**Hand-over: two-armed exhibition robot for science museum counters**

The customer is a young company that rents interactive exhibits to science museums. It wants a humanoid torso, head and two arms behind a counter, playing imitation games with children. The first units must reach museums this season, before the look is settled. After that it expects about ten a year.

**What it must do**
- Five driven axes in each arm and two in the neck; 0.5 kg carried at the centre of each hand.
- Reach at least 430 mm from the shoulder.
- Behind a rail, shoulders at 40 deg/s and elbows at 50 deg/s.
- Show a 113 x 85 mm picture (5.6 inch) in the chest, and speak.
- Run eight hours a day, indoors, at 15 to 30 °C.

**Children touch it**
- Within their reach, hands stay under 250 mm/s and a caught finger sees no more than 140 N (ISO/TS 15066).
- Openings into the joints follow ISO 13857.
- A stop takes power from every drive, and no arm may drop. Staff must then be able to free a trapped child without tools or a computer.
- No cable shows.

**Where it goes**
- It is lowered through a 300 x 280 mm cut-out (width x depth) onto four M10 points on a 200 mm square, 165 mm below the counter top.
- Two people lift it: 25 kg at most.
- The cabinet supplies 24 V at 40 A (960 W) for motion, 12 V for logic and a buffered 24 V control line, and holds the safety relay. No mains in the robot.

**Service and money**
- Museum staff swap an arm with hand tools within an hour.
- Works cost: aim for 18,000 euro.

We have machining, sheet metal, welding, printing, woodwork and painting in house, and regular suppliers for castings, mouldings, extrusions, gears, springs, plating and circuit boards.

# The design

**What one outstretched arm asks**

I allow 1.6 kg for the upper arm, 1.1 kg for the elbow and its drive, and 0.9 kg for forearm and hand. With the arm level and 0.5 kg in the hand, the shoulder holds (1.6 x 0.13 + 1.1 x 0.22 + 0.9 x 0.36 + 0.5 x 0.46) x 9.81 = 10 N m. The elbow holds (0.9 x 0.08 + 0.5 x 0.18) x 9.81 = 1.6 N m, and so does the upper-arm twist when the elbow is bent. Children will also push and hang on the hands.

**Decisions**

1. **Arm lengths.** Shoulder to elbow is 280 mm, elbow to hand centre 180 mm, and the hand is a 46 mm ball. Reach is 280 + 180 + 23 = 483 mm.

2. **One shoulder drive, used four times.** Planetary gear motors are cheaper, but one degree of backlash moves the hand 483 x 0.0175 = 8 mm, and their solid shafts leave no way for cables. I use a size 17 strain wave set, 120 to 1, with a hollow frameless motor. It gives 0.25 x 120 x 0.7 = 21 N m, rated 20, against 10 needed. The 54 N m peak is the reducer's limit. A 30 x 55 x 10 crossed roller bearing carries the arm: a 200 N push on a hand held out sideways tilts it with 200 x 0.53 = 106 N m, or 2 x 106 / 0.042 = 5 kN, against 8.4 kN.

3. **Catalogue gear motors below the shoulder.** At 1.6 N m, strain wave drives would spend the cost aim for nothing. Twist gets 3.4 x 2 x 0.95 = 6.5 N m through a 2 to 1 spur pair, and the elbow 6.5 N m through equal mitre gears; both are rated 6. The forearm twist carries its load on its axis, so 1 N m is enough.

4. **The elbow motor lies in the upper arm.** Motor, gearbox, encoder and brake are 125 mm long, and the elbow ball is 110 mm across, so the motor cannot lie along the elbow's axis. Its gearbox sits in the hollow twist shaft. The twist motor cannot follow in line, since 100 + 125 mm exceeds the 195 mm tube. It lies beside the axis at 36 mm, where its outer edge reaches 49 mm in a bore of 50.5 mm radius.

5. **Plates carry the arm, the tube is a skin.** Two 8 mm aluminium plates run from shoulder to twist housing. A load-bearing tube would hide the motors before the arm could be tried. Here they are fitted and wired in the open, and the 1.52 mm tube slides on afterwards. The price is that the elbow must come off before the tube does.

6. **A blade through the elbow ball.** A round neck needs a slot that takes fingers. The forearm leaves the ball as a steel blade 3.2 mm thick and 46 mm wide, in a 3.9 mm slot. A 100 N sideways push on the hand gives 100 x 133 / 73 mm³ = 182 MPa. In 6061 it would yield near 150 N and in 42CrMo4 near 400 N, or 41 kg hanging on the hand, and the slot has no room for a thicker blade. Stainless 17-4 PH, aged to 1,170 MPa, lasts to 1170 / 182 x 100 = 640 N, or 65 kg. A shutter closes the slot in the shoulder ball.

7. **Feeling a finger.** The strain wave gear's friction hides small forces from the motor current. Foil gauges on the drive plate therefore read shoulder roll behind the gear, at 1000 / (915 x 69,000) = 16 microstrain per N m. Roll backs off at 2 N m above the arm's weight. The elbow uses a current limit 3 N m above its load. Gauge zero may drift by 0.07 N m per kelvin, about 1 N m over the museum's range, so it is taken anew in the rest pose.

8. **Stopping without dropping.** Spring-applied brakes hold 0.32 x 120 = 38 N m at both shoulder axes, 6 N m at the twist and 7.5 N m at the elbow. With gear friction a braked shoulder slips at about 55 N m, or 120 to 200 N on the arm. That is too much for freeing a child, so a button behind each shoulder opens that arm's four brakes from the buffered line, without a processor.

9. **End stops.** Shoulder roll and elbow meet pins 2 degrees past their ranges, shoulder pitch 3, upper-arm twist and head turn 4. Forearm twist and nod have none.

10. **Frame and cut-out.** A 250 mm square steel base carries a 40 x 40 profile. Two 12 mm decks and two 7 mm side plates form a box that carries the pitch drives. A load-bearing chest shell would have to stay on during service. Pedestal and waist, at most 272 mm wide, pass the cut-out; the chest starts 18 mm above the counter.

11. **Head.** Two bus servos turn and nod it. The neck post stands in the shoulder's type of crossed roller bearing, so the turn servo carries no tilting load.

12. **Printed shells.** A mould for one chest shell, at an assumed 25,000 euro, adds 2,500 euro to each of ten robots, and the look may change. The shells are printed, filled and painted. Chest and helmet are bonded from sections.

**Cables and power**

- A 5.5 mm harness runs through each pitch drive, whose liner has a 6.9 mm bore and a 6 mm plastic mouth. Across the roll axis a second harness hangs in a free loop between two clips.
- Elbow and wrist leads pass the twist shaft; the wrist lead follows a groove in the blade.
- With all axes at their limits the robot draws 2 x 5.3 + 2 x 10.2 + 2.4 = 33.4 A. Each branch has a fuse.

**Who makes what**

- Milled 6061: yokes, arm plates, cover rings, motor plates, elbow forks, gear bridges, decks, side plates. Flat faces and few set-ups suit ten robots.
- Turned 6061: drive housings, shields, retainers, twist housings and spacers, forearm frames, rings, cuffs, neck post; also forearm covers and hands, which are chromed. Bearing seats are cut in line.
- Milled 7075 forearm roots; milled 17-4 PH stainless forearm necks, aged at 480 °C after milling.
- Turned and ground 42CrMo4: output hubs, rotor shafts, twist shafts; the last and the pinions are hobbed. Elbow shafts are stainless 303, which leaves the sensor magnet's field alone.
- Laser-cut steel: base, pitch stop arms, cup washers. Sawn: spine, stainless liners.
- 5052 sheet and bar, cut or bent: tray, servo plate, brackets, service panel, head frame. The arm tubes are rolled and welded.
- Resin printing: chest, collars, pedestal, balls, shutters, head shells, neck cover, harness guides. The waist is filament-printed PETG. The screen window is laser-cut acrylic.
- Bought: reducers, motors, brakes, encoders, bearings, mitre gears, servos, screen, speaker, computer, controller, sockets, buttons and fasteners. Arm and hub boards are made to our layout.

**Order of assembly**

1. Base, spine, pedestal, board tray, waist, service panel.
2. Four shoulder drives on the bench; then shoulder deck, pitch drives on their side plates, neck deck.
3. Yokes and roll drives; feed the harness through.
4. Arm plates, cover ring with board, twist unit with both motors, shoulder ball, tube.
5. Fork, mitre gears, forearm root and neck, elbow shaft, elbow ball, forearm, hand.
6. Chest, neck bracket, head.
7. Set zeros, calibrate the gauges with a weight, test brakes, release and force limits.

For an arm swap the chest comes off. The arm then leaves with its side plate: four M5 screws, a clip, a harness guide and the plugs.

**Against the brief**

- Ten a year: met; no piece needs a mould. First units this season: not shown; delivery times and the open work below must be scheduled.
- Imitation games: not shown. The robot has no camera, so the buyer must say what follows the child.
- Axes: met, 5 + 5 + 2. Payload 0.5 kg: met by torque, 10 of 20 N m at the shoulder and 1.6 of 6 at the elbow.
- Reach: met, 483 mm against 430.
- Speeds: met by rating, 45 deg/s against 40 at the shoulder and 60 against 50 at the elbow.
- Hands under 250 mm/s: to be tested. The controller must hold a straight arm to 29 deg/s.
- Finger force: missed at shoulder pitch, to be tested elsewhere. I estimate under 100 N where the shoulder's roll closes and under 130 N at the elbow, where the moving parts add to the 58 N of the current limit. Shoulder pitch has no gauge, and its 54 N m peak gives 54 / 0.28 = 193 N at the elbow, to which the arm's weight adds, so the controller must keep the arms 25 mm off the counter, the chest and each other. In the pose drawn, with the shoulders pitched 78 degrees, their 300 mm less 51 of drop, 55 of ball and 165 of counter leave 29 mm under the elbow; at 73 degrees only 8 would be left.
- ISO 13857: missed. The elbow slot is drawn at 3.9 mm against 4, so its printed halves may open it by 0.1 mm at most, to be gauged on each robot. The head's opening leaves 10 to 24 mm round the neck, and the collar stands 6.6 mm off the shoulder's shutter. The wedges between tube and collar and between forearm and upper arm stay open.
- Stop and release: holding torque met on all braked axes, 38 N m against 10 at the shoulder, 6 and 7.5 against 1.6 at twist and elbow; the stop circuit and the release are to be tested.
- Hidden cables: met on the robot, where all run inside; missed at the cut-out, which stays open for 140 - 91 = 49 mm behind the waist, above the cabinet's plugs. A cover plate round the waist must close it.
- Cut-out and bolts: met, 272 mm wide and 250 mm deep against 300 x 280, with holes on a 200 mm square.
- Mass: met by estimate as drawn, 22 kg against 25; to be added up anew with the stronger joints.
- Supply: met, 33.4 of 40 A, with no mains inside.
- Screen: met, 113 x 85 mm. Speech: to be tested, since the speaker sits below the counter top.
- Eight-hour duty at 15 to 30 °C: to be tested.
- Arm swap in an hour: to be tested.
- Cost: not costed; the parts list must be priced against the 18,000 euro before release. Shared shoulder drives, catalogue gear motors, a stock profile and printed shells serve it.

Weak spots: the open wedges rely on single-channel force limits, and the elbow's estimate lies close to 140 N. At a 200 N push the worst yoke screw comes near its proof load. A released arm sinks and must be held. Neck and forearm twist have no brakes; if the nod servo's gears don't hold the head after a stop, nod needs one. The robot's own stop button lies below the counter top, so the counter needs another in series. The ball hands do not grip, so the buyer must say how they are to hold the 0.5 kg.

**Before a child may touch the arms**

None of this is in the model that follows, and all of it holds up the model's release:

- A soft gaiter must close the head's opening.
- The collar needs a soft lip that comes within 4 mm of the shutter, since this leaves the ball only 0.7 mm; whether the ball still turns freely in it has to be tried.
- The roll and elbow stops must move in until the wedges stay 25 mm open, a finger's gap in ISO 13854; the travel lost has to be worked out.
- Shoulder pitch needs gauges behind its gear, and a second, independent channel must watch force and speed and open the safety relay.
- The yoke's screw joint, the pitch drives' crossed roller bearings and the bearings of the upper-arm twist and the elbow must be made stronger, worked out for a hanging child: 200 N is only 20 kg, and at 333 N, or 34 kg, the crossed roller bearing reaches its 8.4 kN even without the arm's weight. At 430 N, or 44 kg, along the elbow's axis, the elbow's two bearings, 77 mm apart, each carry 430 x 180 / 77 = 1 kN, about their static rating. With the arm straight, 350 N, or 36 kg, across the hand loads the outer of the two twist bearings, 15 mm apart, with 350 x 244 / 15 = 5.7 kN, about its static rating too. A larger crossed roller bearing costs pitch and roll their common gear housing.
- The shoulder drives must short their motors' windings when the rail is dead, so that a released arm sinks slowly; whether staff can still lift it has to be tested.

design.py (build123d, millimetres) builds the pieces and their assembly, and ends with product, the parts list, where each made piece names the folder of its shop programs. Part 1 of 5:

FILE: design.py
"""Counter-mounted two-arm exhibit robot: five axes in each arm, two in the neck."""
import functools
import math
from collections import defaultdict, namedtuple

from build123d import *


# ---------------------------------------------------------------- skeleton
SHOULDER_X, SHOULDER_Z = 195, 300      # A1, A2 and A3 meet here
UPPER_ARM, FOREARM = 280, 180          # shoulder to elbow, elbow to the middle of the hand
NOD_Z = 425                            # N2 above the mounting face
# side: sign of x, then A1 forward, A2 outward, A3 inward, A4 bend
POSE = {"left": (1, 78, 29, 72, 88), "right": (-1, 78, 29, -46, 87)}     # 29 mm between elbow and counter
PITCH_RANGE, ROLL_RANGE, TWIST_RANGE, WRIST_RANGE = (-10, 120), (20, 90), (-90, 90), (-90, 90)
ELBOW_RANGE = (-15, 105)               # 120 degrees of travel; the forearm meets the upper-arm tube beyond this
TURN_RANGE, NOD_RANGE = (-45, 45), (-15, 15)
OVERRUN = 2                            # a metal stop lies this far past each end of A2 and A4, before any cover is met
ROLL_STOPS, ELBOW_STOPS = [(low - OVERRUN, high + OVERRUN) for low, high in (ROLL_RANGE, ELBOW_RANGE)]

# ---------------------------------------------------------------- skin
WALL = 3
# torso rows: z, half width, front, back
CHEST = [(183, 138, -101, 93), (215, 141, -105, 96), (260, 142, -106, 98), (305, 142, -105, 97), (335, 140, -100, 94),
         (355, 134, -89, 86), (368, 124, -73, 74), (377, 106, -50, 55)]
WAIST = [(134, 125, -87, 80), (143, 133, -95, 87), (155, 135, -97, 89), (182, 136, -99, 91)]
PANEL_X = 124                          # the collars are bonded to the chest here, and the helmet is in halves
TORSO_FULL = 2.6                       # 2 is an ellipse
COLLAR_D, COLLAR_X, COLLAR_EDGE, COLLAR_BLEND, COLLAR_THROAT = 138, 161, 9, 6, (90, 149)     # throat: bore round the ball, and its x
WAIST_EDGE = 1.2                       # both edges of the groove at the waist are rounded
SCREEN_W, SCREEN_H, SCREEN_Z, SCREEN_Y = 113, 85, 256, -90
SCREEN_BEVEL = (9, 5, 11)              # side, top and bottom of the recess, over its depth
# head rows: x, front, back, bottom, top, and how far the brow stands out
HELMET = [(0, -110, 106, 393, 567, 4), (25, -108, 104, 393, 565.5, 4), (48, -102, 98, 394, 560.5, 4), (61, -97, 93, 395, 555, 4),
          (71, -92.5, 87.5, 397, 548, 4), (87, -91, 86, 404, 547, 4)]
CHEEK = [(87, -91, 86, 404, 547, 4), (95, -80, 76, 411, 539, 2), (103, -65, 61, 422, 528, 0), (110, -45, 41, 435, 515, 0)]
BROW = (9, 16, 75)                     # degrees above the widest line at which the brow starts, stands out furthest, and has run out into the crown
HEAD_MID, HEAD_FULL = 476, (2.2, 2.1, 2.6, 4.4)  # widest line; fullness of brow, crown, nape and chin
HEAD_INWARD = (1, -1, 1, -1, 0)
FACE_W, FACE_TOP, FACE_LOW, FACE_R, FACE_SET, FACE_RIM = 132, 490, 411, 19, 3, 2.5
EYE_D, EYE_X, EYE_Y, EYE_Z = 35, 42, -97, 463
EAR_D, EAR_X, EAR_Y, EAR_Z = 78, 117, -2, 475
NECK_D, NECK_FOOT_D = 60, 80
SHOULDER_BALL, ELBOW_BALL, BALL_WALL, LIP_D, LIP_BEAD = 61, 55, 2.5, 106, (4.5, 2.8)     # bead at the tube: width and radius
TUBE_D, TUBE_T, TUBE_FROM, TUBE_TO = 104, 1.52, 40, 235
CONE_FROM, CONE_TO, CONE_D, CONE_TIP_D, HAND_R = 67.5, 163, 54, 32, 23
TUBE_BORE = TUBE_D - 2 * TUBE_T
# the tube's screws stand in lines along it; those that would meet the arm plates are turned aside
LIP_SCREW_Z, LIP_ANGLES = 46, [s * a + h for h in (0, 180) for s in (1, -1) for a in (28, 58)]
MID_SCREW_Z, END_SCREW_Z, RING_ANGLES, END_ANGLES = 103, (216.5, 229.5), range(0, 360, 60), range(30, 360, 60)
TUBE_VENT_D, TUBE_VENT_Z, TUBE_VENT_ANGLES = 4.5, 120, range(0, 360, 90)
CONE_SCREW_Z = 76.5
PLAY = 0.04                            # comes off every spigot that slips into a bore
TIGHT = 0.01                           # interference of a bearing on its shaft (k6) and in its housing (N7); a shoulder locates each
PIN_TIGHT = 0.02                       # a hardened pin's seat is reamed this much under size, and the hole that it finds this much over
SLIP = 0.02                            # play of a bearing ring that slides into place (H7, g6)
CLAMP_GAP = 0.15                       # stays open beside a clamped crossed roller ring: twice the tolerance of its width
STOP_PIN_D, STOP_PIN_L = 5, 20         # the dowel of every end stop


# ---------------------------------------------------------------- drawing aids
PITCH = {2.5: 0.45, 3: 0.5, 4: 0.7, 5: 0.8, 6: 1.0, 8: 1.25}
CLEAR = {2.5: 2.9, 3: 3.4, 4: 4.5, 5: 5.5, 6: 6.6}
SINK = {3: 6.8, 4: 9.1, 6: 13.5}       # ISO 10642 countersinks
COUNTERBORE, INSERT_HOLE, CLINCH_HOLE = {3: 6.0, 4: 8.0}, {3: 4.1, 4: 5.1}, {3: 4.2, 4: 5.4}
UP, DOWN = (0, 0, 1), (0, 0, -1)
ON_BASE = (Align.CENTER, Align.CENTER, Align.MIN)
# kind: drill, ream, tap (depth of thread), sink, or counterbore (head deep); through: it breaks out at depth
Holes = namedtuple("Holes", "kind d at way depth through head", defaults=(True, 0))
SnapRing = namedtuple("SnapRing", "groove wide thick high")
RING_12, RING_30 = SnapRing(11.5, 1.1, 1, 1.3), SnapRing(29.2, 1.6, 1.5, 2.3)      # WR 12 and WR 30, low enough for thin bearings


def polar(r, angle, z=0):
    return (r * math.cos(math.radians(angle)), r * math.sin(math.radians(angle)), z)


def circle_of(pcd, count, z, start=0):
    return [polar(pcd / 2, start + k * 360 / count, z) for k in range(count)]


def corners(x, y, z):
    return [(sx * x, sy * y, z) for sx in (1, -1) for sy in (1, -1)]


def radial(kind, d, r, z, angles, depth, through=True):
    return [Holes(kind, d, [polar(r, a, z)], polar(-1, a), depth, through) for a in angles]


def journal(bearing):
    return bearing[0] + TIGHT


def bearing_seat(bearing):
    return bearing[1] - TIGHT


def slip_seat(bearing):
    return bearing[1] + SLIP


def ring_groove(d, ring_size, z):
    """Corners of the groove for a snap ring in a shaft of diameter d, from z upward."""
    return [(d, z), (ring_size.groove, z), (ring_size.groove, z + ring_size.wide), (d, z + ring_size.wide)]


def pin_seat(d):
    return d - PIN_TIGHT


def tap_drill(d):
    return round(d - PITCH[d] + 0.001, 1 if d > 3 else 2)


def drilled_depth(h):
    """Depth of the full diameter of the drill."""
    return h.depth + (0 if h.through or h.kind == "drill" else 3 * PITCH[h.d] if h.kind == "tap" else 1.5)


def drill(*tables):
    """Cuts rows of Holes into the part that is being built."""
    for h in tables:
        d = CLEAR[h.d] if h.kind in ("sink", "counterbore") else h.d
        line = {"sink": lambda: [(SINK[h.d], -0.01), (SINK[h.d], 0), (d, (SINK[h.d] - d) / 2)],
                "counterbore": lambda: [(COUNTERBORE[h.d], -0.01), (COUNTERBORE[h.d], h.head), (d, h.head)]}.get(h.kind, lambda: [(d, -0.01)])()
        line.append((d, h.depth))
        tip = h.depth
        if not h.through:
            core = tap_drill(h.d) if h.kind == "tap" else d - 0.2 * (h.kind == "ream")
            line += [(core, h.depth), (core, drilled_depth(h))] if core < d else []
            tip = drilled_depth(h) + 0.3 * core
        tool = Solid.revolve(Face(Wire.make_polygon([(x / 2, 0, z) for x, z in [(0, -0.01), *line, (0, tip)]])), 360, Axis.Z)
        with Locations(*[Plane(p, z_dir=h.way).location for p in h.at]):
            add(tool, mode=Mode.SUBTRACT)


def broken(points):
    """Corners (diameter, z[, chamfer]) of a turned outline with their chamfers laid in; ("arc", R) bends the next side."""
    plain, out = [p for p in points if p[0] != "arc"], []
    for p in points:
        if p[0] == "arc" or len(p) == 2:
            out.append(p)
            continue
        k = plain.index(p)
        for q in (plain[k - 1], plain[(k + 1) % len(plain)]):
            f = p[2] / math.hypot((q[0] - p[0]) / 2, q[1] - p[1])
            out.append((p[0] + f * (q[0] - p[0]), p[1] + f * (q[1] - p[1])))
    return out


def section(points):
    """Half section of a turned piece, to be revolved about z."""
    points = broken(points)
    with BuildSketch(Plane.XZ) as half:
        with BuildLine():
            last, radius = points[0], None
            for p in [*points[1:], points[0]]:
                if p[0] == "arc":
                    radius = p[1]
                    continue
                ends = (last[0] / 2, last[1]), (p[0] / 2, p[1])
                RadiusArc(*ends, -radius) if radius else Line(*ends)
                last, radius = p, None
        make_face()
    return half.sketch


def ring(bore, outside, z0, z1, edge=0):
    return section([(bore, z0), (outside, z0, edge), (outside, z1, edge), (bore, z1)] if edge else [(bore, z0), (outside, z0), (outside, z1), (bore, z1)])


def block(x0, x1, y0, y1, z0, z1, mode=Mode.ADD):
    with Locations((min(x0, x1), min(y0, y1), min(z0, z1))):
        Box(abs(x1 - x0), abs(y1 - y0), abs(z1 - z0), align=Align.MIN, mode=mode)


def arc_slot(r, angles, width, z):
    with BuildSketch(Plane.XY.offset(z)) as slot:
        SlotArc(Edge.make_three_point_arc(*[polar(r, a) for a in (angles[0], sum(angles) / 2, angles[1])]), width)
    return slot.sketch


def rod(d, start, way, length):
    return Solid.make_cylinder(d / 2, length, Plane(start, z_dir=way))


def oval(a0, a1, b0, b1, full, mid, brow=None):
    """Closed curve from a0 to a1 and b0 to b1, widest at b = mid; full: its fullness, in four quarters from (-a, +b) clockwise; brow: a step in the first."""
    points, steps = [], range(12, 60) if brow is None else sorted({*range(48), *[k / 4 for k in range(84, 93)], 20.5, 23.5})
    ease = lambda v, start, end: (1 - math.cos(math.pi * min(1, max(0, (v - start) / (end - start))))) / 2
    for k in steps:
        t, rise = 2 * math.pi * k / 48, 180 - 7.5 * k
        c, s = math.cos(t), math.sin(t)
        n = full[(0 if c < 0 else 1) if s >= 0 else (3 if c < 0 else 2)]
        r = (abs(c) ** n + abs(s) ** n) ** (-1 / n)
        out = (brow or 0) * (ease(rise, *BROW[:2]) - ease(rise, *BROW[1:]))
        points.append(((a0 + a1) / 2 + (a1 - a0) / 2 * r * c - out, mid + ((b1 - mid) if s >= 0 else (mid - b0)) * r * s, 0))
    return Wire([Edge.make_spline(points, periodic=True, parameters=[*steps, steps[0] + 48])])


def even(rows, count):
    """Rows at even steps, on curves that pass through the given ones and never overshoot them."""
    steps = [math.hypot(b[0] - a[0], max(abs(v - u) for u, v in zip(a[1:], b[1:]))) for a, b in zip(rows, rows[1:])]
    rates = [[(v - u) / h for u, v in zip(a, b)] for a, b, h in zip(rows, rows[1:], steps)]
    slopes = [rates[0], *([2 * p * q / (p + q) if p * q > 0 else 0 for p, q in zip(a, b)] for a, b in zip(rates, rates[1:])), rates[-1]]
    out = []
    for i in range(count):
        s, k = i * sum(steps) / (count - 1), 0
        while k < len(steps) - 1 and s > steps[k]:
            s, k = s - steps[k], k + 1
        t, h = s / steps[k], steps[k]
        out.append([(1 + 2 * t) * (1 - t) ** 2 * a + t * (1 - t) ** 2 * h * p + t * t * (3 - 2 * t) * b + t * t * (t - 1) * h * q
                    for a, b, p, q in zip(rows[k], rows[k + 1], slopes[k], slopes[k + 1])])
    return out


def inset(rows, wall, inward):
    """Rows of the room behind a wall; inward: the way each column moves."""
    out = []
    for k, r in enumerate(rows):
        a, b = rows[max(k - 1, 0)], rows[min(k + 1, len(rows) - 1)]
        out.append([r[0], *(r[i] + way * wall * math.hypot(1, (b[i] - a[i]) / (b[0] - a[0])) for i, way in enumerate(inward, 1))])
    return out


def torso_loft(rows, wall=0, low=0, high=0, count=14):
    """Body through torso rows; low and high move its end faces."""
    rows = inset(even(rows, count), wall, (-1, 1, -1))
    rows[0][0] += low
    rows[-1][0] += high
    return Solid.make_loft([Pos(0, 0, z) * oval(-w, w, y0, y1, [TORSO_FULL] * 4, 0) for z, w, y0, y1 in rows])


def head_loft(rows):
    return Solid.make_loft([Plane.YZ.offset(x) * oval(y0, y1, z0, z1, HEAD_FULL, HEAD_MID, brow) for x, y0, y1, z0, z1, brow in rows])


@functools.cache
def helmet_body(wall=0, past=0):
    """The crown's dome, which meets a band in a crease on each side; past moves the end faces."""
    whole = [(-r[0], *r[1:]) for r in HELMET[:0:-1]] + HELMET
    rows = inset([whole[0], *even(whole[1:-1], 9), whole[-1]], wall, HEAD_INWARD)
    rows[0][0] -= past
    rows[-1][0] += past
    return head_loft(rows[1:-1]).fuse(head_loft(rows[:2]), head_loft(rows[-2:]))


def arm_frames(side):
    """Places of the yoke, the upper arm, the twisting elbow and the forearm; z runs down the limb."""
    sign, pitch, roll, twist, bend = POSE[side]
    yoke = Plane((sign * SHOULDER_X, 0, SHOULDER_Z), x_dir=(sign, 0, 0), z_dir=(0, math.sin(math.radians(pitch)), math.cos(math.radians(pitch)))).location
    upper = yoke * Rot(0, 180 - roll, 0)
    elbow = upper * Rot(0, 0, sign * (twist - 90))
    return yoke, upper, elbow, elbow * Pos(0, 0, UPPER_ARM) * Rot(0, bend, 0)


# ---------------------------------------------------------------- shoulder drive, the same for A1 and A2
# z runs from the outer face of the output bearing to the encoder
DRIVE_D, DRIVE_PCD, DRIVE_FLAT = 75, 68, 35
ROLLER = (30, 55, 10)                  # crossed roller bearing: bore, outside, width
ROLLER_SEAT, ROLLER_SHOULDER_D = ROLLER[2], 48
SPLINE_D, SPLINE_W, SPLINE_PCD, SPLINE_PITCH_D = 60, 6.5, 54, 43.18      # strain wave set, size 17
CUP_BOSS_D, CUP_BORE, CUP_PCD, CUP_FLOOR, CUP_Z, SPLINE_Z = 27.2, 11, 19, 3.6, 12, 33.4
GENERATOR_HUB_D, GENERATOR_TOP, GENERATOR_SCREW_Z, REDUCTION = 18.8, 44.5, 41.7, 120
SHIELD_D, SHIELD_Z, SPLIT_Z, FLANGE_Z, BARREL_D, MOUNT_T = 62, 43.5, 46, 50, 58, 7
STATOR_D, STATOR_BORE, STATOR_Z, STACK, ROTOR_BORE = 50, 35, 52, 8, 26    # frameless motor 50 x 8
SMALL_BEARING, FRONT_BEARING_Z, REAR_BEARING_Z = (12, 21, 5), 46, 64     # 6801: the front one locates the rotor, the rear one floats
REAR_WALL_Z, WAVE_SEAT_Z = 65, 70
WAVE_WASHER, WAVE_WASHER_FREE = (17.5, 20.6, 0.25), 1.3                  # bore, outside and sheet; it is pressed to 1
IDLER, IDLER_Z = (50, 65, 7), 68
BRAKE_D, BRAKE_PCD, BRAKE_Z, BRAKE_TOP, READER_TOP = 40, 34, 71, 82, 86.5
SHAFT_D, SHAFT_BORE, SHAFT_COLLAR_D, SHAFT_END = 12, 9, 14.5, 84.5
LINER_D, LINER_T, LINER_SEAT, LINER_END = 7.938, 0.5, 3, 89
LINER_BUSH, LINER_BUSH_SEAT = (7.97, 9.55, 9.5), 9.525                   # 5/16 x 3/8 x 3/8 inch: it centres the liner under the output's code ring
LINER_JOURNAL, LINER_JOURNAL_Z = 7.89, 73                                # the liner's tail is ground to run in that bush, whose bore closes as it is pressed in
LINER_BORE, LINER_EDGE = LINER_D - 2 * LINER_T, 0.2
MOUTH_BUSH, MOUTH_FLANGE = (6, 7, 6), (11, 0.5)                          # in A1 the harness bears only on plastic: this bush, and a sleeve at the hub
LINK_PCD, LINK_PILOT, LINK_BOSS_D, LINK_ANGLES = 22, 2, 35, (60, 120, 240, 300)
RETAINER_T, RETAINER_PCD, CUP_WASHER_T = 3, 64, 1.9
CUP_SCREW = 5                          # six of class 12.9 at 9 N m: 6 x 9 kN x 0.15 x 9.5 mm = 77 N m, against a peak of 54
DRIVE_STOP_R, DRIVE_STOP_SEAT, ROLL_PINS, PITCH_PINS = 32.5, 12, (-32.5, 102.5), (-32.5, 212.5)   # each drive takes two pins in its three holes
DRIVE_STOPS = sorted({*ROLL_PINS, *PITCH_PINS})
SERVO_DRIVE, SERVO_DRIVE_SCREWS = (15, 10, 13, 45), [(x, -DRIVE_FLAT, 20) for x in (10, -10)]  # half width, thickness, from, to
DRIVE_MID = 35                         # the shoulder's centre lies here on A2

GEAR_HOUSING = [(bearing_seat(ROLLER), CLAMP_GAP, 0.5), (DRIVE_D, CLAMP_GAP, 0.5), (DRIVE_D, SPLIT_Z, 0.5), (SHIELD_D, SPLIT_Z, 0.4), (SHIELD_D, SHIELD_Z),
                (SPLINE_D, SHIELD_Z, 0.3), (SPLINE_D, SPLINE_Z), (ROLLER_SHOULDER_D, SPLINE_Z), (ROLLER_SHOULDER_D, ROLLER_SEAT),
                (bearing_seat(ROLLER), ROLLER_SEAT)]
GEAR_HOUSING_HOLES = [Holes("tap", 3, circle_of(RETAINER_PCD, 8, CLAMP_GAP), UP, 6.5, False),
                      Holes("ream", pin_seat(STOP_PIN_D), [polar(DRIVE_STOP_R, a, CLAMP_GAP) for a in DRIVE_STOPS], UP, DRIVE_STOP_SEAT - CLAMP_GAP, False),
                      Holes("tap", 3, circle_of(SPLINE_PCD, 12, SPLINE_Z), DOWN, 6.5, False),
                      Holes("tap", 3, circle_of(DRIVE_PCD, 6, SPLIT_Z), DOWN, 10, False), Holes("tap", 3, SERVO_DRIVE_SCREWS, (0, 1, 0), 7, False)]
RETAINER = [(49, -RETAINER_T, 0.3), (DRIVE_D, -RETAINER_T, 0.3), (DRIVE_D, 0, 0.3), (49, 0, 0.3)]
RETAINER_HOLES = [Holes("sink", 3, circle_of(RETAINER_PCD, 8, -RETAINER_T), UP, RETAINER_T),
                  Holes("drill", STOP_PIN_D + 0.3, [polar(DRIVE_STOP_R, a, -RETAINER_T) for a in DRIVE_STOPS], UP, RETAINER_T)]
HUB_FACE_Z = LINK_PILOT + CLAMP_GAP
OUTPUT_HUB = [(7, HUB_FACE_Z, 0.4), (journal(ROLLER), HUB_FACE_Z, 0.5), (journal(ROLLER), ROLLER_SEAT), (36, ROLLER_SEAT), (36, CUP_Z, 0.3),
              (CUP_BORE - PLAY, CUP_Z), (CUP_BORE - PLAY, CUP_Z + 3, 0.3), (8, CUP_Z + 3, 0.3), (8, LINER_SEAT), (7, LINER_SEAT)]
OUTPUT_HUB_HOLES = [Holes("tap", 4, [polar(LINK_PCD / 2, a, HUB_FACE_Z) for a in LINK_ANGLES], UP, CUP_Z - HUB_FACE_Z),
                    Holes("tap", CUP_SCREW, circle_of(CUP_PCD, 6, HUB_FACE_Z, 30), UP, CUP_Z - HUB_FACE_Z),
                    Holes("ream", pin_seat(4), [(-LINK_PCD / 2, 0, HUB_FACE_Z)], UP, CUP_Z - HUB_FACE_Z)]
CUP_WASHER = [(10, 0), (28, 0), (28, CUP_WASHER_T), (10, CUP_WASHER_T)]
CUP_WASHER_HOLES = [Holes("drill", CLEAR[CUP_SCREW], circle_of(CUP_PCD, 6, CUP_WASHER_T, 30), DOWN, CUP_WASHER_T)]
# the rigid wave generator runs within 0.01 of the circular spline's axis: it is pressed on a seat that is ground with the bearings' seats, the front
# bearing is pressed into the shield, and the shield's two registers, turned with its bore, are H6/m5 in the gear housing and the motor housing
MOTOR_REGISTER = 51
SHIELD = [(24, SHIELD_Z), (SHIELD_D + TIGHT, SHIELD_Z, 0.4), (SHIELD_D + TIGHT, SPLIT_Z), (MOTOR_REGISTER + TIGHT, SPLIT_Z),
          (MOTOR_REGISTER + TIGHT, SPLIT_Z + 1.5, 0.2), (27, SPLIT_Z + 1.5), (27, FRONT_BEARING_Z + 5, 0.3),
          (bearing_seat(SMALL_BEARING), FRONT_BEARING_Z + 5, 0.4), (bearing_seat(SMALL_BEARING), FRONT_BEARING_Z), (18, FRONT_BEARING_Z),
          (18, FRONT_BEARING_Z - 1), (24, FRONT_BEARING_Z - 1)]
MOTOR_HOUSING = [(MOTOR_REGISTER, SPLIT_Z, 0.2), (DRIVE_D, SPLIT_Z, 0.5), (DRIVE_D, FLANGE_Z, 0.5), (BARREL_D - PLAY, FLANGE_Z),
                 (BARREL_D - PLAY, IDLER_Z - 1, 0.5), (54, IDLER_Z - 1), (54, IDLER_Z), (journal(IDLER), IDLER_Z), (journal(IDLER), IDLER_Z + 8, 0.5),
                 (BRAKE_D + 2, IDLER_Z + 8, 0.4), (BRAKE_D + 2, BRAKE_Z), (17, BRAKE_Z), (17, WAVE_SEAT_Z),
                 (slip_seat(SMALL_BEARING), WAVE_SEAT_Z), (slip_seat(SMALL_BEARING), REAR_WALL_Z, 0.4), (48.4, REAR_WALL_Z),
                 (48.4, STATOR_Z + STACK), (STATOR_D + PLAY, STATOR_Z + STACK), (STATOR_D + PLAY, SPLIT_Z + 2.5), (MOTOR_REGISTER, SPLIT_Z + 2)]
LEAD_Z, LEAD_SLOT = 62.5, 7            # the plate that carries a drive is slotted, so that it slides on past the motor's lead
MOTOR_HOUSING_HOLES = [Holes("drill", 3.4, circle_of(DRIVE_PCD, 6, FLANGE_Z), DOWN, FLANGE_Z - SPLIT_Z),
                       Holes("tap", 3, circle_of(BRAKE_PCD, 3, BRAKE_Z, 90), DOWN, BRAKE_Z - REAR_WALL_Z),
                       *radial("drill", 3.5, BARREL_D / 2, LEAD_Z, [270], 5.5)]
ROTOR_SHAFT = [(SHAFT_BORE, SPLINE_Z), (journal(SMALL_BEARING), SPLINE_Z, 0.4),
               (journal(SMALL_BEARING), STATOR_Z - 1), (SHAFT_COLLAR_D, STATOR_Z - 1), (SHAFT_COLLAR_D, STATOR_Z), (ROTOR_BORE - PLAY, STATOR_Z, 0.4),
               (ROTOR_BORE - PLAY, STATOR_Z + STACK), (28, STATOR_Z + STACK), (28, STATOR_Z + STACK + 1.5), (SHAFT_COLLAR_D, STATOR_Z + STACK + 1.5),
               (SHAFT_COLLAR_D, REAR_BEARING_Z), (journal(SMALL_BEARING), REAR_BEARING_Z), (journal(SMALL_BEARING), BRAKE_Z - 1),
               (SHAFT_D - PLAY, BRAKE_Z + 0.5), (SHAFT_D - PLAY, SHAFT_END, 0.3), (LINER_BUSH_SEAT, SHAFT_END, 0.3),
               (LINER_BUSH_SEAT, SHAFT_END - LINER_BUSH[2] - 0.5), (SHAFT_BORE, SHAFT_END - LINER_BUSH[2] - 0.5)]


def turned(outline, holes=()):
    with BuildPart() as piece:
        revolve(section(outline), Axis.Z)
        drill(*holes)
    return piece.part


def make_gear_housing():
    with BuildPart() as housing:
        revolve(section(GEAR_HOUSING), Axis.Z)
        block(-20, 20, -DRIVE_FLAT, -DRIVE_D, 0, SPLIT_Z, Mode.SUBTRACT)  # the servo drive cools on this flat
        drill(*GEAR_HOUSING_HOLES)
    return housing.part


def make_bearing_retainer():
    return turned(RETAINER, RETAINER_HOLES)


def make_output_hub():
    return turned(OUTPUT_HUB, OUTPUT_HUB_HOLES)


def make_cup_washer():
    return turned(CUP_WASHER, CUP_WASHER_HOLES)


def make_motor_shield():
    return turned(SHIELD)


def make_motor_housing():
    return turned(MOTOR_HOUSING, MOTOR_HOUSING_HOLES)


def make_rotor_shaft():
    return turned(ROTOR_SHAFT)


def make_cable_liner():
    length, step = LINER_END - LINER_SEAT, LINER_JOURNAL_Z - LINER_SEAT
    return turned([(LINER_BORE, 0, LINER_EDGE), (LINER_D, 0), (LINER_D, step), (LINER_JOURNAL, step), (LINER_JOURNAL, length), (LINER_BORE, length, LINER_EDGE)])


# ---------------------------------------------------------------- yoke and upper arm
NECK_LENGTH, YOKE_BLOCK, YOKE_HALF, CABLE_SLOT = 66, (39, 49), 19, 9     # the yoke lies in the frame of the A2 drive
# its collar bears the moment square to A1 and A2, which no brake limits; it ends in a step at the neck, inside the ball
YOKE_T, YOKE_ROOT_R, YOKE_STEP = 14, 25, 45
HARNESS_D, LEAD_D, SIGNAL_D, CABLE_BEND = 5.5, 3.5, 2.5, 3.3             # cables, and their bend radius in diameters
HARNESS_BEND = CABLE_BEND * HARNESS_D
# across A2 the harness rolls in a free loop of 125 between two P-clips, one on the yoke and one on the drive plate, so that neither plug takes its bending
LOOP_CLIP_W, YOKE_CLIP_ANGLE, PLATE_CLIP_AT, PLATE_CLIP_ANGLE = 8, 45, (-6, 44), -45
YOKE_CLIP_GROOVE = LOOP_CLIP_W + 1     # the yoke's clip lies in a groove across the collar, level with the step
HARNESS_X, GUARD_R, GUARD_HALF = -45.5, SHOULDER_BALL - BALL_WALL - 0.8, 21.5
# A1's stop: a steel sector, keyed and clamped on the yoke's pilot, meets the drive's pins 3 degrees past each end of the range
STOP_ARM_T, STOP_ARM_R, STOP_ARM_SECTOR, STOP_ARM_KEY_R, STOP_SPACER = 3.1, 36, 100, 12, 3.5
# sector and spacer are ground to 0.02 and the bearing's ring to 0.075, so the pilot's end, 0.3 off the hub, never takes the screws' force
YOKE_END = NECK_LENGTH + LINK_PILOT - CLAMP_GAP
YOKE_PILOT, YOKE_SCREW_SEAT = YOKE_END - NECK_LENGTH + STOP_SPACER + STOP_ARM_T, 7
YOKE_SCREWS = [(-LINK_PCD / 2 * math.cos(math.radians(a)), DRIVE_MID + LINK_PCD / 2 * math.sin(math.radians(a))) for a in LINK_ANGLES]
YOKE_HOLES = [Holes("drill", 3.4, circle_of(DRIVE_PCD, 6, FLANGE_Z + YOKE_T), DOWN, YOKE_T + 2),
              Holes("counterbore", 4, [(-YOKE_BLOCK[0], y, z) for y, z in YOKE_SCREWS], (-1, 0, 0), YOKE_END - YOKE_BLOCK[0],
                    head=YOKE_SCREW_SEAT),
              Holes("ream", 4 + PIN_TIGHT, [(-YOKE_END, LINK_PCD / 2, DRIVE_MID)], (1, 0, 0), 7, False)]
YOKE_CLIP_HOLE = Holes("tap", 3, [polar(DRIVE_PCD / 2, YOKE_CLIP_ANGLE, FLANGE_Z + MOUNT_T)], DOWN, MOUNT_T)
# the arm plates lie with x across the arm, y down it and z along A2
PLATE_T, PLATE_HALF, DRIVE_PLATE_Z, IDLER_PLATE_Z = 8, 14, -47, IDLER_Z - DRIVE_MID
PLATE_WINDOWS, PLATE_WINDOW_W, PLATE_SCREW_X = [(46, 90), (116, 190)], 14, 7
GAUGE, GAUGE_Z = (9, 6, 0.3), 59
MID_RING_Z, MID_RING_T = 98, 10
TWIST_Z, TWIST_END, TWIST_BEARING = 212, 234, (45, 58, 7)
SPIGOT_D = TUBE_BORE - 0.36            # what the tube slides over


def plate_holes(face, way):
    return [Holes("counterbore", 4, [(x, MID_SCREW_Z, face) for x in (PLATE_SCREW_X, -PLATE_SCREW_X)], way, PLATE_T, head=4.2),
            Holes("tap", 4, [(x, TWIST_Z, face + way[2] * PLATE_T / 2) for x in (PLATE_SCREW_X, -PLATE_SCREW_X)], (0, -1, 0), 10, False)]


DRIVE_PLATE_HOLES = [*plate_holes(DRIVE_PLATE_Z, UP), Holes("counterbore", 4, [polar(LINK_PCD / 2, a, DRIVE_PLATE_Z) for a in LINK_ANGLES], UP,
                                                            LINK_PILOT - DRIVE_MID - DRIVE_PLATE_Z, head=4.2),
                     Holes("ream", 4 + PIN_TIGHT, [(-LINK_PCD / 2, 0, DRIVE_PLATE_Z)], UP, LINK_PILOT - DRIVE_MID - DRIVE_PLATE_Z)]
PLATE_CLIP_HOLE = Holes("tap", 3, [(*PLATE_CLIP_AT, DRIVE_PLATE_Z + PLATE_T)], DOWN, PLATE_T)
IDLER_PLATE_HOLES = plate_holes(IDLER_PLATE_Z + PLATE_T, DOWN)
ARM_BOARD, ARM_BOARD_AT, ARM_BOARD_HOLES, ARM_BOARD_POST, BOARD_T, BOARD_POST = (50, 69), (0, -3), (20, 30.5), 10, 1.6, 6
MID_WINDOW, MID_NOTCH, BRAKE_NOTCH_D = (41, -30, 24), 18, 20.5
MID_RING_HOLES = [Holes("tap", 3, [(x, y + ARM_BOARD_AT[1], z) for x, y, z in corners(*ARM_BOARD_HOLES, MID_RING_Z)], UP, MID_RING_T),
                  Holes("tap", 4, [(x, IDLER_PLATE_Z, MID_SCREW_Z) for x in (PLATE_SCREW_X, -PLATE_SCREW_X)], (0, -1, 0), IDLER_PLATE_Z - MID_WINDOW[2]),
                  Holes("tap", 4, [(x, DRIVE_PLATE_Z + PLATE_T, MID_SCREW_Z) for x in (PLATE_SCREW_X, -PLATE_SCREW_X)], (0, 1, 0),
                        MID_WINDOW[1] - DRIVE_PLATE_Z - PLATE_T), *radial("tap", 3, SPIGOT_D / 2, MID_SCREW_Z, LIP_ANGLES, 5.1, False)]
# A3: braked gear motor beside the axis, spur stage 2 to 1, hollow shaft in two thin section bearings
GEAR_MODULE, WHEEL_TEETH, PINION_TEETH, BACKLASH = 1, 48, 24, 0.08
GEAR_CENTRES = GEAR_MODULE * (WHEEL_TEETH + PINION_TEETH) / 2
WHEEL_Z, PINION_Z, PINION_W, PINION_KEY = 203, 201.5, 9.5, (2, 4)      # keyway 2 to DIN 6885, and its depth from the axis
MOTOR_PLATE_Z, MOTOR_PLATE_T, POSTS = 195, 5, (34, 24)
# gear motors: diameter, gearbox, motor, encoder and brake length, pilot, shaft, shaft length, bolt circle, screws
GearMotor = namedtuple("GearMotor", "d gear can tail pilot shaft reach pcd count start")
TWIST_MOTOR = GearMotor(26, 36, 41, 9, 12, 6, 25, 21, 4, 45)
ELBOW_MOTOR = GearMotor(32, 48, 52, 25, 16, 8, 32, 25, 4, 25)
WRIST_MOTOR = GearMotor(22, 30, 34, 9, 8, 6, 15, 17, 3, 0)
TWIST_BRAKE = (19, 14)                 # diameter and length, behind the encoder
# the end of the motor's shaft runs in a bush in the housing, which sets the gears' centres and takes 245 N of their 400 at the peak
PINION_BUSH, PINION_BUSH_SEAT = (6.03, 8.03, 8), 8
# A3's stop: a buffered pin in the fork runs in a groove in the housing's end, which ends 4 degrees past the range and saves the leads
STOP_R, STOP_ANGLE, STOP_GROOVE_W, STOP_DEEP, STOP_BUFFER = 37, 65, 9, 6.5, (8, 6)
STOP_GROOVE = (STOP_ANGLE - 3, STOP_ANGLE + TWIST_RANGE[1] - TWIST_RANGE[0] + 3)
# the root of the tube's weld passes through the notches of ball and cover ring, and through a flute in the twist housing
SEAM, SEAM_FLUTE_D, SEAM_ROOM = 259, 14, 1.2
SEAM_FLUTE = polar(SPIGOT_D / 2 - SEAM_ROOM + SEAM_FLUTE_D / 2, SEAM, TWIST_Z)
TIE_Z, TIE_W = 196, 2.5
TWIST_HOUSING = [(bearing_seat(TWIST_BEARING), TWIST_Z, 0.5), (SPIGOT_D, TWIST_Z, 0.5), (SPIGOT_D, TWIST_END, 1), (bearing_seat(TWIST_BEARING), TWIST_END, 0.5),
                 (bearing_seat(TWIST_BEARING), TWIST_END - TWIST_BEARING[2]), (54, TWIST_END - TWIST_BEARING[2]), (54, TWIST_Z + TWIST_BEARING[2]),
                 (bearing_seat(TWIST_BEARING), TWIST_Z + TWIST_BEARING[2])]
PLATE_ENDS = [(x, y + PLATE_T / 2) for x in (PLATE_SCREW_X, -PLATE_SCREW_X) for y in (DRIVE_PLATE_Z, IDLER_PLATE_Z)]
TWIST_LAND = TWIST_END - TWIST_Z - 2 * TWIST_BEARING[2]                  # the spacer is as long as the land, so the fork's screws don't load the balls
TWIST_SPACER = [(TWIST_BEARING[0] + 0.2, 0, 0.3), (49.6, 0, 0.3), (49.6, TWIST_LAND, 0.3), (TWIST_BEARING[0] + 0.2, TWIST_LAND, 0.3)]
TWIST_HOUSING_HOLES = [Holes("counterbore", 4, [(x, y, TWIST_END) for x, y in PLATE_ENDS], DOWN, TWIST_END - TWIST_Z, head=14),
                       Holes("tap", 4, corners(*POSTS, TWIST_Z), UP, 9, False),
                       Holes("ream", PINION_BUSH_SEAT, [(GEAR_CENTRES, 0, TWIST_Z)], UP, TWIST_END - TWIST_Z),
                       *[h for z in END_SCREW_Z for h in radial("tap", 3, SPIGOT_D / 2, z, END_ANGLES, 5.5, False)]]
TWIST_READER_SCREWS = [(-32, y, MOTOR_PLATE_Z) for y in (6, -6)]
TWIST_READER_R, TWIST_READER_TIP, TWIST_READER_GAP = 21.5, (1.5, 6, 1), 0.5      # the reader's tip reaches in past the cable tie, over the code ring's track
MOTOR_PLATE_HOLES = [Holes("sink", 3, [(x + GEAR_CENTRES, y, z) for x, y, z in circle_of(TWIST_MOTOR.pcd, 4, MOTOR_PLATE_Z + MOTOR_PLATE_T, 45)], DOWN,
                           MOTOR_PLATE_T), Holes("drill", 4.5, corners(*POSTS, MOTOR_PLATE_Z + MOTOR_PLATE_T), DOWN, MOTOR_PLATE_T),
                     Holes("ream", TWIST_MOTOR.pilot, [(GEAR_CENTRES, 0, MOTOR_PLATE_Z + MOTOR_PLATE_T)], DOWN, MOTOR_PLATE_T),
                     Holes("tap", 3, [(x, y, z + MOTOR_PLATE_T) for x, y, z in TWIST_READER_SCREWS], DOWN, MOTOR_PLATE_T)]
SHAFT_FLOOR, SHAFT_FOOT, FORK_PCD = 240.5, 246.9, 35
FORK_GAP = 0.4                         # the fork's rim clamps the inner rings, and its floor stays this far off the shaft's end
LEAD_WAY_R, LEAD_WAY_W, LEAD_WAY, ELBOW_WAYS = 18, 3.8, (167, 193), (175, 185)     # the slot passes a 7-way JST SH plug, 8 x 2.8
# the elbow motor's mitre gear runs between two F688: one in the twist shaft takes its thrust, one in a bridge takes 450 N of its 600 at the peak
PINION_BEARING, BEARING_FLANGE_T = (8, 16, 5), 1.1
TWIST_SHAFT = [(40, WHEEL_Z, 0.4), (GEAR_MODULE * (WHEEL_TEETH + 2), WHEEL_Z), (GEAR_MODULE * (WHEEL_TEETH + 2), TWIST_Z), (journal(TWIST_BEARING), TWIST_Z),
               (journal(TWIST_BEARING), SHAFT_FOOT, 0.6), (bearing_seat(PINION_BEARING), SHAFT_FOOT, 0.3), (bearing_seat(PINION_BEARING), SHAFT_FLOOR, 0.4),
               (40, SHAFT_FLOOR)]
TWIST_SHAFT_HOLES = [Holes("tap", 4, circle_of(FORK_PCD, 4, SHAFT_FOOT, 45), DOWN, SHAFT_FOOT - SHAFT_FLOOR),
                     Holes("sink", 3, circle_of(ELBOW_MOTOR.pcd, 4, SHAFT_FOOT, ELBOW_MOTOR.start), DOWN, SHAFT_FOOT - SHAFT_FLOOR)]
PINION = [(TWIST_MOTOR.shaft, 0, 0.3), (GEAR_MODULE * (PINION_TEETH + 2), 0), (GEAR_MODULE * (PINION_TEETH + 2), PINION_W), (TWIST_MOTOR.shaft, PINION_W, 0.3)]


def yoke_clip_groove():
    with BuildSketch(Plane.XY.offset(FLANGE_Z + MOUNT_T)) as groove:
        with PolarLocations(DRIVE_PCD / 2, 1, YOKE_CLIP_ANGLE):
            SlotCenterToCenter(DRIVE_D - BARREL_D, YOKE_CLIP_GROOVE)
    return groove.sketch


def make_shoulder_yoke():
    with BuildPart() as yoke:
        with BuildSketch(Plane.XY.offset(FLANGE_Z)) as collar:
            Circle(DRIVE_D / 2)
            with Locations((-YOKE_BLOCK[1] / 2, 0)):
                Rectangle(YOKE_BLOCK[1], 2 * YOKE_HALF)
            fillet([v for v in collar.vertices() if -40 < v.X < 0], YOKE_ROOT_R)
            Circle(BARREL_D / 2, mode=Mode.SUBTRACT)
            Rectangle(CABLE_SLOT, DRIVE_D, align=(Align.CENTER, Align.MAX), mode=Mode.SUBTRACT)
        extrude(amount=YOKE_T)
        block(-YOKE_BLOCK[1], -YOKE_STEP, -YOKE_HALF, YOKE_HALF, FLANGE_Z + MOUNT_T, FLANGE_Z + YOKE_T, Mode.SUBTRACT)
        extrude(yoke_clip_groove(), YOKE_T - MOUNT_T, mode=Mode.SUBTRACT)
        block(-YOKE_BLOCK[1], -YOKE_BLOCK[0], -YOKE_HALF, YOKE_HALF, DRIVE_MID - YOKE_HALF, FLANGE_Z)
        neck = Plane((-YOKE_BLOCK[1], 0, DRIVE_MID), x_dir=(0, -1, 0), z_dir=(-1, 0, 0))
        with Locations(neck.location):
            add(link_boss(YOKE_END - YOKE_PILOT - YOKE_BLOCK[1], YOKE_PILOT))
        with BuildSketch(neck.offset(YOKE_BLOCK[0] - YOKE_BLOCK[1])):
            with Locations((YOKE_HALF, 0)):
                SlotCenterToCenter(2 * YOKE_HALF, CABLE_SLOT)
        extrude(amount=YOKE_END - YOKE_BLOCK[0], mode=Mode.SUBTRACT)
        drill(*YOKE_HOLES, YOKE_CLIP_HOLE)
    return yoke.part


def make_pitch_stop_arm():
    """Its key lies on +x, in the yoke's cable slot. It is turned over for the other arm."""
    middle = sum(PITCH_RANGE) / 2
    with BuildPart() as arm:
        with BuildSketch() as flat:
            Polygon((0, 0), *[polar(2 * STOP_ARM_R, middle + k * STOP_ARM_SECTOR / 2)[:2] for k in (-1, 0, 1)], align=None)
            Circle(STOP_ARM_R, mode=Mode.INTERSECT)
            Circle(LINK_BOSS_D / 2 + 3.5)
            fillet(flat.vertices(), 1.5)
            Circle(ROLLER[0] / 2 + 0.1, mode=Mode.SUBTRACT)
            with Locations((STOP_ARM_KEY_R, 0)):
                Rectangle(5, CABLE_SLOT - 0.3, align=(Align.MIN, Align.CENTER))
        extrude(amount=STOP_ARM_T)
    return arm.part


def make_shoulder_shutter():
    """Sits on the yoke's neck: it shuts the ball's slot against fingers, and its tongue lines the harness's way."""
    seat, end = -YOKE_BLOCK[1], 0.3 - YOKE_END
    with BuildPart() as shutter:
        Sphere(GUARD_R)
        block(-70, 9, -70, 70, -GUARD_HALF, GUARD_HALF, Mode.INTERSECT)
        add(Solid.make_sphere(GUARD_R - WALL) & Solid.make_box(60, 140, 140, Plane((seat, -70, -70))), mode=Mode.SUBTRACT)
        block(seat, 0, -YOKE_HALF - 0.3, YOKE_HALF + 0.3, -YOKE_HALF - 0.3, 30, Mode.SUBTRACT)
        add(rod(LINK_BOSS_D + 0.4, (0, 0, 0), (-1, 0, 0), 70), mode=Mode.SUBTRACT)
        half = CABLE_SLOT / 2 - 0.2
        add(rod(2 * half, (end, 0, 0), (1, 0, 0), -YOKE_BLOCK[0] - 0.3 - end))
        block(end, seat - 5, 0, 0.5 - STOP_ARM_KEY_R, -half, half)
        block(seat - 5, -YOKE_BLOCK[0] - 0.3, 0, -YOKE_HALF, -half, half)
        with BuildLine() as way:
            FilletPolyline((-70, 0), (HARNESS_X, 0), (HARNESS_X, -YOKE_HALF - 1), radius=HARNESS_BEND)
        with BuildSketch(Plane.YZ.offset(-70)):
            Circle(HARNESS_D / 2 + 0.3)
        sweep(path=way.line, mode=Mode.SUBTRACT)
    return shutter.part


def link_boss(length, pilot=LINK_PILOT):
    """The boss that clamps a drive's output bearing, with its pilot in the bore."""
    return turned([(0, 0), (LINK_BOSS_D, 0), (LINK_BOSS_D, length), (ROLLER[0] - PLAY, length), (ROLLER[0] - PLAY, length + pilot, 0.4), (0, length + pilot)])


def arm_plate(eye_d, z):
    with BuildSketch(Plane.XY.offset(z)) as plate:
        Circle(eye_d / 2)
        with Locations((0, TWIST_Z / 2)):
            Rectangle(2 * PLATE_HALF, TWIST_Z)
        fillet([v for v in plate.vertices() if 1 < v.Y < eye_d], 8)
        for start, end in PLATE_WINDOWS:
            with Locations((0, (start + end) / 2)):
                SlotOverall(end - start, PLATE_WINDOW_W, rotation=90, mode=Mode.SUBTRACT)
    return plate.sketch


def make_drive_plate():
    with BuildPart() as plate:
        extrude(arm_plate(42, DRIVE_PLATE_Z), PLATE_T)
        with Locations((0, 0, DRIVE_PLATE_Z + PLATE_T)):
            add(link_boss(-DRIVE_MID - DRIVE_PLATE_Z - PLATE_T))
        drill(*DRIVE_PLATE_HOLES, PLATE_CLIP_HOLE)
    return plate.part


def make_idler_plate():
    with BuildPart() as plate:
        extrude(arm_plate(IDLER[1] + 6, IDLER_PLATE_Z), PLATE_T)
        z, seat = IDLER_PLATE_Z, bearing_seat(IDLER)
        revolve(section([(0, z), (seat + 0.8, z), (seat, z + 0.4), (seat, z + IDLER[2]), (61, z + IDLER[2]), (61, z + PLATE_T), (0, z + PLATE_T)]), Axis.Z,
                mode=Mode.SUBTRACT)
        drill(*IDLER_PLATE_HOLES)
    return plate.part


def make_cover_ring():
    with BuildPart() as bulkhead:
        with BuildSketch(Plane.XY.offset(MID_RING_Z)):
            Circle(SPIGOT_D / 2)
            with Locations((0, IDLER_PLATE_Z + 20), (0, DRIVE_PLATE_Z + PLATE_T - 20)):
                RectangleRounded(2 * MID_NOTCH, 40, 3.5, mode=Mode.SUBTRACT)
            with Locations((0, (MID_WINDOW[1] + MID_WINDOW[2]) / 2)):
                RectangleRounded(2 * MID_WINDOW[0], MID_WINDOW[2] - MID_WINDOW[1], 22, mode=Mode.SUBTRACT)
            with Locations((GEAR_CENTRES, 0)):
                Circle(BRAKE_NOTCH_D / 2, mode=Mode.SUBTRACT)
        extrude(amount=MID_RING_T)
        drill(*MID_RING_HOLES)
    return bulkhead.part


def make_twist_housing():
    with BuildPart() as housing:
        revolve(section(TWIST_HOUSING), Axis.Z)
        extrude(arc_slot(STOP_R, STOP_GROOVE, STOP_GROOVE_W, TWIST_END), STOP_DEEP, DOWN, mode=Mode.SUBTRACT)
        add(rod(SEAM_FLUTE_D, SEAM_FLUTE, UP, TWIST_END - TWIST_Z), mode=Mode.SUBTRACT)
        drill(*TWIST_HOUSING_HOLES)
    return housing.part


def make_twist_spacer():
    return turned(TWIST_SPACER)


def make_motor_plate():
    with BuildPart() as plate:
        with BuildSketch(Plane.XY.offset(MOTOR_PLATE_Z)):
            with Locations((5, 0)):
                Rectangle(90, 60)
            Circle(SPIGOT_D / 2 - 0.5, mode=Mode.INTERSECT)
            Circle(24, mode=Mode.SUBTRACT)
        extrude(amount=MOTOR_PLATE_T)
        drill(*MOTOR_PLATE_HOLES)
    return plate.part


def tooth_gaps(teeth, z):
    """The gaps of an involute spur gear of 20 degrees, with a tooth on +x."""
    pitch, alpha = GEAR_MODULE * teeth / 2, math.radians(20)
    base, root, tip = pitch * math.cos(alpha), pitch - 1.25 * GEAR_MODULE, pitch + 1.1 * GEAR_MODULE
    involute = lambda a: math.tan(a) - a
    half = lambda r: math.degrees(math.pi / 2 / teeth + BACKLASH / 2 / pitch - involute(alpha) + involute(math.acos(min(base / r, 1))))
    foot = max(base, root + 0.3)
    with BuildSketch(Plane.XY.offset(z)) as gaps:
        with BuildSketch(mode=Mode.PRIVATE) as gap:
            with BuildLine():
                for s in (1, -1):
                    ThreePointArc(*[polar(r, s * half(r)) for r in (foot, pitch, tip)])
                Polyline(polar(foot, half(foot)), polar(root, 0.75 * half(foot)), polar(root, -0.75 * half(foot)), polar(foot, -half(foot)))
                Line(polar(tip, half(tip)), polar(tip, -half(tip)))
            make_face()
        with PolarLocations(0, teeth, 180 / teeth):
            add(gap.sketch)
    return gaps.sketch


def make_twist_shaft():
    with BuildPart() as shaft:
        revolve(section(TWIST_SHAFT), Axis.Z)
        extrude(tooth_gaps(WHEEL_TEETH, WHEEL_Z), TWIST_Z - WHEEL_Z, UP, mode=Mode.SUBTRACT)
        extrude(arc_slot(LEAD_WAY_R, LEAD_WAY, LEAD_WAY_W, SHAFT_FLOOR), SHAFT_FOOT - SHAFT_FLOOR, UP, mode=Mode.SUBTRACT)
        drill(*TWIST_SHAFT_HOLES)
    return shaft.part


def make_twist_pinion():
    with BuildPart() as pinion:
        revolve(section(PINION), Axis.Z)
        extrude(tooth_gaps(PINION_TEETH, 0), PINION_W, UP, mode=Mode.SUBTRACT)
        block(0, PINION_KEY[1], -PINION_KEY[0] / 2, PINION_KEY[0] / 2, 0, PINION_W, Mode.SUBTRACT)
    return pinion.part


# ---------------------------------------------------------------- elbow and forearm; z = 0 is the elbow's axis
FORK_TOP, FORK_BASE, FORK_FLOOR = TWIST_END - UPPER_ARM, SHAFT_FOOT + FORK_GAP - UPPER_ARM, -26.5

PRONG_IN, PRONG_OUT, PRONG_HALF, FORK_HALF, SOCKET_RIM_D = 32, 40, 16, 27, 49.6
MITRE_MODULE, MITRE_TEETH, MITRE_BACK, MITRE_FACE, MITRE_HUB_D = 1.5, 25, 31, 9, 24
# the motor's gear slides on by hand over a parallel key A 3 x 3 x 16 to DIN 6885, up to a shim that is picked to set the mesh
# a set screw bears on the key, and retaining compound, which holds 15 N m by itself, takes up the play; a puller grips behind the teeth
KEY_W, KEY_L, KEY_Z, MITRE_SCREW_Z = 3, 16, 22.5, 24
KEY_FLOOR, KEY_ROOF = ELBOW_MOTOR.shaft / 2 - 1.8, ELBOW_MOTOR.shaft / 2 + 1.4     # the keyways of shaft and hub, from the axis
BRIDGE_Z, BRIDGE_T, BRIDGE_POST, BRIDGE_POST_D, BRIDGE_NOSE = -11, 4.5, (21, -15), 10, (7, 10.5)
BRIDGE_POSTS = [(s * BRIDGE_POST[0], BRIDGE_POST[1], BRIDGE_Z) for s in (1, -1)]
BRIDGE_HOLES = [Holes("drill", CLEAR[4], BRIDGE_POSTS, UP, BRIDGE_T), Holes("ream", bearing_seat(PINION_BEARING), [(0, 0, BRIDGE_Z)], UP, BRIDGE_T)]
STOP_BOSS_D, STOP_BOSSES = 11, [polar(STOP_R, STOP_ANGLE + a, FORK_TOP + 0.5) for a in (0, 180)]     # for A3's pin: right arm, left arm
ELBOW_STOP_R, FORK_WAY_D, FORK_WAY = 20, 9, (-17.9, 0, FORK_BASE)        # A4's stop: a pin in one prong, between two ears of the root
BALL_SCREWS, SENSOR_SCREWS = [(9, -22), (-9, -22)], [(12.5, 12.5), (-12.5, 12.5)]
FORK_HOLES = [Holes("drill", 4.5, circle_of(FORK_PCD, 4, FORK_BASE, 45), UP, FORK_FLOOR - FORK_BASE),
              Holes("drill", FORK_WAY_D, [FORK_WAY], UP, FORK_FLOOR - FORK_BASE),
              Holes("ream", pin_seat(STOP_PIN_D), STOP_BOSSES, UP, STOP_PIN_L - STOP_DEEP, False), Holes("tap", 4, BRIDGE_POSTS, DOWN, 9, False),
              Holes("ream", bearing_seat(SMALL_BEARING), [(0, PRONG_OUT, 0)], (0, -1, 0), 2 * PRONG_OUT),
              Holes("ream", pin_seat(STOP_PIN_D), [(0, -PRONG_OUT, -ELBOW_STOP_R)], (0, 1, 0), PRONG_OUT - PRONG_IN),
              Holes("tap", 3, [(x, PRONG_OUT, z) for x, z in BALL_SCREWS], (0, -1, 0), PRONG_OUT - PRONG_IN),
              Holes("tap", 3, [(x, -PRONG_OUT, z) for x, z in BALL_SCREWS + SENSOR_SCREWS], (0, 1, 0), PRONG_OUT - PRONG_IN)]
# the root is a clevis with one eye on the elbow's shaft and one on the hub of its mitre gear; a spring pin passes through that eye, the hub and the shaft
ROOT_HALF, ROOT_EYE, ROOT_EAR_R, ROOT_NOTCH_R, ROOT_ARM, ROOT_FILLET = 15, (22, 30), 24, 12, (33, 39), 2.3
# its steel neck leaves the ball as a blade 3.2 x 46, so that the slot stays under the 4 mm of ISO 13857
# 100 N across the hand gives 180 MPa in it and takes 0.05 of its play in the slot; it yields at 640 N, and the shoulder's brake slips at 200
BLADE_HALF, BLADE_T, BLADE_Z = 23, 3.2, (45, 57)
BLADE_FOOT, BLADE_HEAD, BLADE_FLANGE_W, BLADE_CORNER = 38, 62.5, 19, 3.5       # its two flanges: their faces, width and corner
ELBOW_SLOT, SLOT_PAST = BLADE_T / 2 + 0.35, 1.5                          # half the slot's width, and how far it runs on past the blade at the stops
LEAD_GROOVE, LEAD_GROOVE_FLOOR = 3.2, -2.6                               # the wrist's lead is laid in from the side, in a slit sleeve
ROOT_PIN_Y, BLADE_SCREWS = sum(ROOT_EYE) / 2, (11, 6)
ROOT_HOLES = [Holes("ream", SHAFT_D, [(0, ROOT_EYE[1], 0)], (0, -1, 0), 2 * ROOT_EYE[1]),
              Holes("drill", 4, [(-ROOT_HALF, ROOT_PIN_Y, 0)], (1, 0, 0), 2 * ROOT_HALF + 1),
              Holes("drill", CLEAR[4], corners(*BLADE_SCREWS, BLADE_FOOT), DOWN, BLADE_FOOT - ROOT_ARM[0]),
              Holes("drill", FORK_WAY_D, [(0, 2, BLADE_FOOT)], DOWN, BLADE_FOOT - ROOT_ARM[0])]
BLADE_HOLES = [Holes("tap", 4, corners(*BLADE_SCREWS, BLADE_FOOT), UP, BLADE_Z[0] - BLADE_FOOT),
               Holes("tap", 4, corners(*BLADE_SCREWS, BLADE_HEAD), DOWN, BLADE_HEAD - BLADE_Z[1])]
# the elbow's shaft is austenitic, so that it leaves the magnet's field alone; it slides in up to its head, whose flats turn its hole into line
AXLE_D, AXLE_SEAT, AXLE_HEAD, AXLE_FLATS, AXLE_END, SHIM_T, MAGNET = SHAFT_D - SLIP, PRONG_OUT + BEARING_FLANGE_T, 43.5, 13, 45, 1, (6, 2.5)
ELBOW_SHAFT = [(0, MAGNET[1] - AXLE_HEAD), (MAGNET[0] + 0.1, MAGNET[1] - AXLE_HEAD), (MAGNET[0] + 0.1, -AXLE_HEAD), (SHAFT_COLLAR_D, -AXLE_HEAD, 0.3),
               (SHAFT_COLLAR_D, -AXLE_SEAT), (AXLE_D, -AXLE_SEAT), *ring_groove(AXLE_D, RING_12, AXLE_SEAT + SHIM_T), (AXLE_D, AXLE_END, 0.5), (0, AXLE_END)]
ELBOW_SHAFT_HOLES = [Holes("drill", 4, [(SHAFT_D / 2, 0, ROOT_PIN_Y)], (-1, 0, 0), SHAFT_D)]
CUFF_TOP, FRAME_FLANGE_D, FRAME_PCD, FRAME_END = 67, 48, 41, 150
# the cover runs on two bearings, so the motor's shaft only turns it: a 6806 under a snap ring takes a pull on the hand, a 6705 at the tip a push
WRIST_BEARING, WRIST_BEARING_Z, TIP_BEARING = (30, 42, 7), 74, (25, 32, 4)
TIP_BEARING_Z = FRAME_END - TIP_BEARING[2]
# the wrist sensor's socket hangs in a slot that is open under the frame's flange, so its lead is plugged at both ends before the frame goes on the cuff
SENSOR_WAY_W, SENSOR_WAY_TOP = 8, 70
SUR_SOCKET, SENSOR_SOCKET_X = (4.6, 2.7, 1.8), 20.5                      # JST SUR, 3 ways: width, depth and height; its mouth faces the axis
CODE_RING, CODE_RING_Z, READ_GAP = (38, 48, 1.5), 70.5, 0.3
CUFF = [(10, BLADE_Z[1]), (34, BLADE_Z[1]), (34, 54.2), (52, 50.5), (CONE_D, 50.5), (CONE_D, CUFF_TOP, 0.4), (FRAME_FLANGE_D, CUFF_TOP, 0.3),
        (FRAME_FLANGE_D, CUFF_TOP - 1), (10, CUFF_TOP - 1)]
CUFF_POCKET = (2 * BLADE_HALF + 0.1, BLADE_FLANGE_W + 0.1, BLADE_CORNER)  # for the neck's head: length, width and corner
CUFF_HOLES = [Holes("sink", 4, corners(*BLADE_SCREWS, CUFF_TOP - 1), DOWN, CUFF_TOP - 1 - BLADE_HEAD),
              Holes("tap", 3, circle_of(FRAME_PCD, 4, CUFF_TOP - 1, 45), DOWN, 6, False)]
FOREARM_FRAME = [(22.5, CUFF_TOP - 1, 0.5), (FRAME_FLANGE_D - PLAY, CUFF_TOP - 1, 0.3), (FRAME_FLANGE_D - PLAY, CUFF_TOP + 2), (32, CUFF_TOP + 2),
                 (32, WRIST_BEARING_Z), (journal(WRIST_BEARING), WRIST_BEARING_Z),
                 *ring_groove(journal(WRIST_BEARING), RING_30, WRIST_BEARING_Z + WRIST_BEARING[2]), (journal(WRIST_BEARING), WRIST_BEARING_Z + 11, 0.5),
                 (27, WRIST_BEARING_Z + 11), (27, TIP_BEARING_Z), (journal(TIP_BEARING), TIP_BEARING_Z), (journal(TIP_BEARING), FRAME_END, 0.3),
                 (WRIST_MOTOR.pilot, FRAME_END), (WRIST_MOTOR.pilot, FRAME_END - 3), (22.5, FRAME_END - 3)]
FOREARM_FRAME_HOLES = [Holes("sink", 3, circle_of(FRAME_PCD, 4, CUFF_TOP + 2, 45), DOWN, 3), Holes("sink", 3, circle_of(WRIST_MOTOR.pcd, 3, FRAME_END), DOWN, 3)]
CONE_BORE, HAND_SPIGOT_D, HAND_SCREW_Z = CONE_D - 3.6, 20, 156
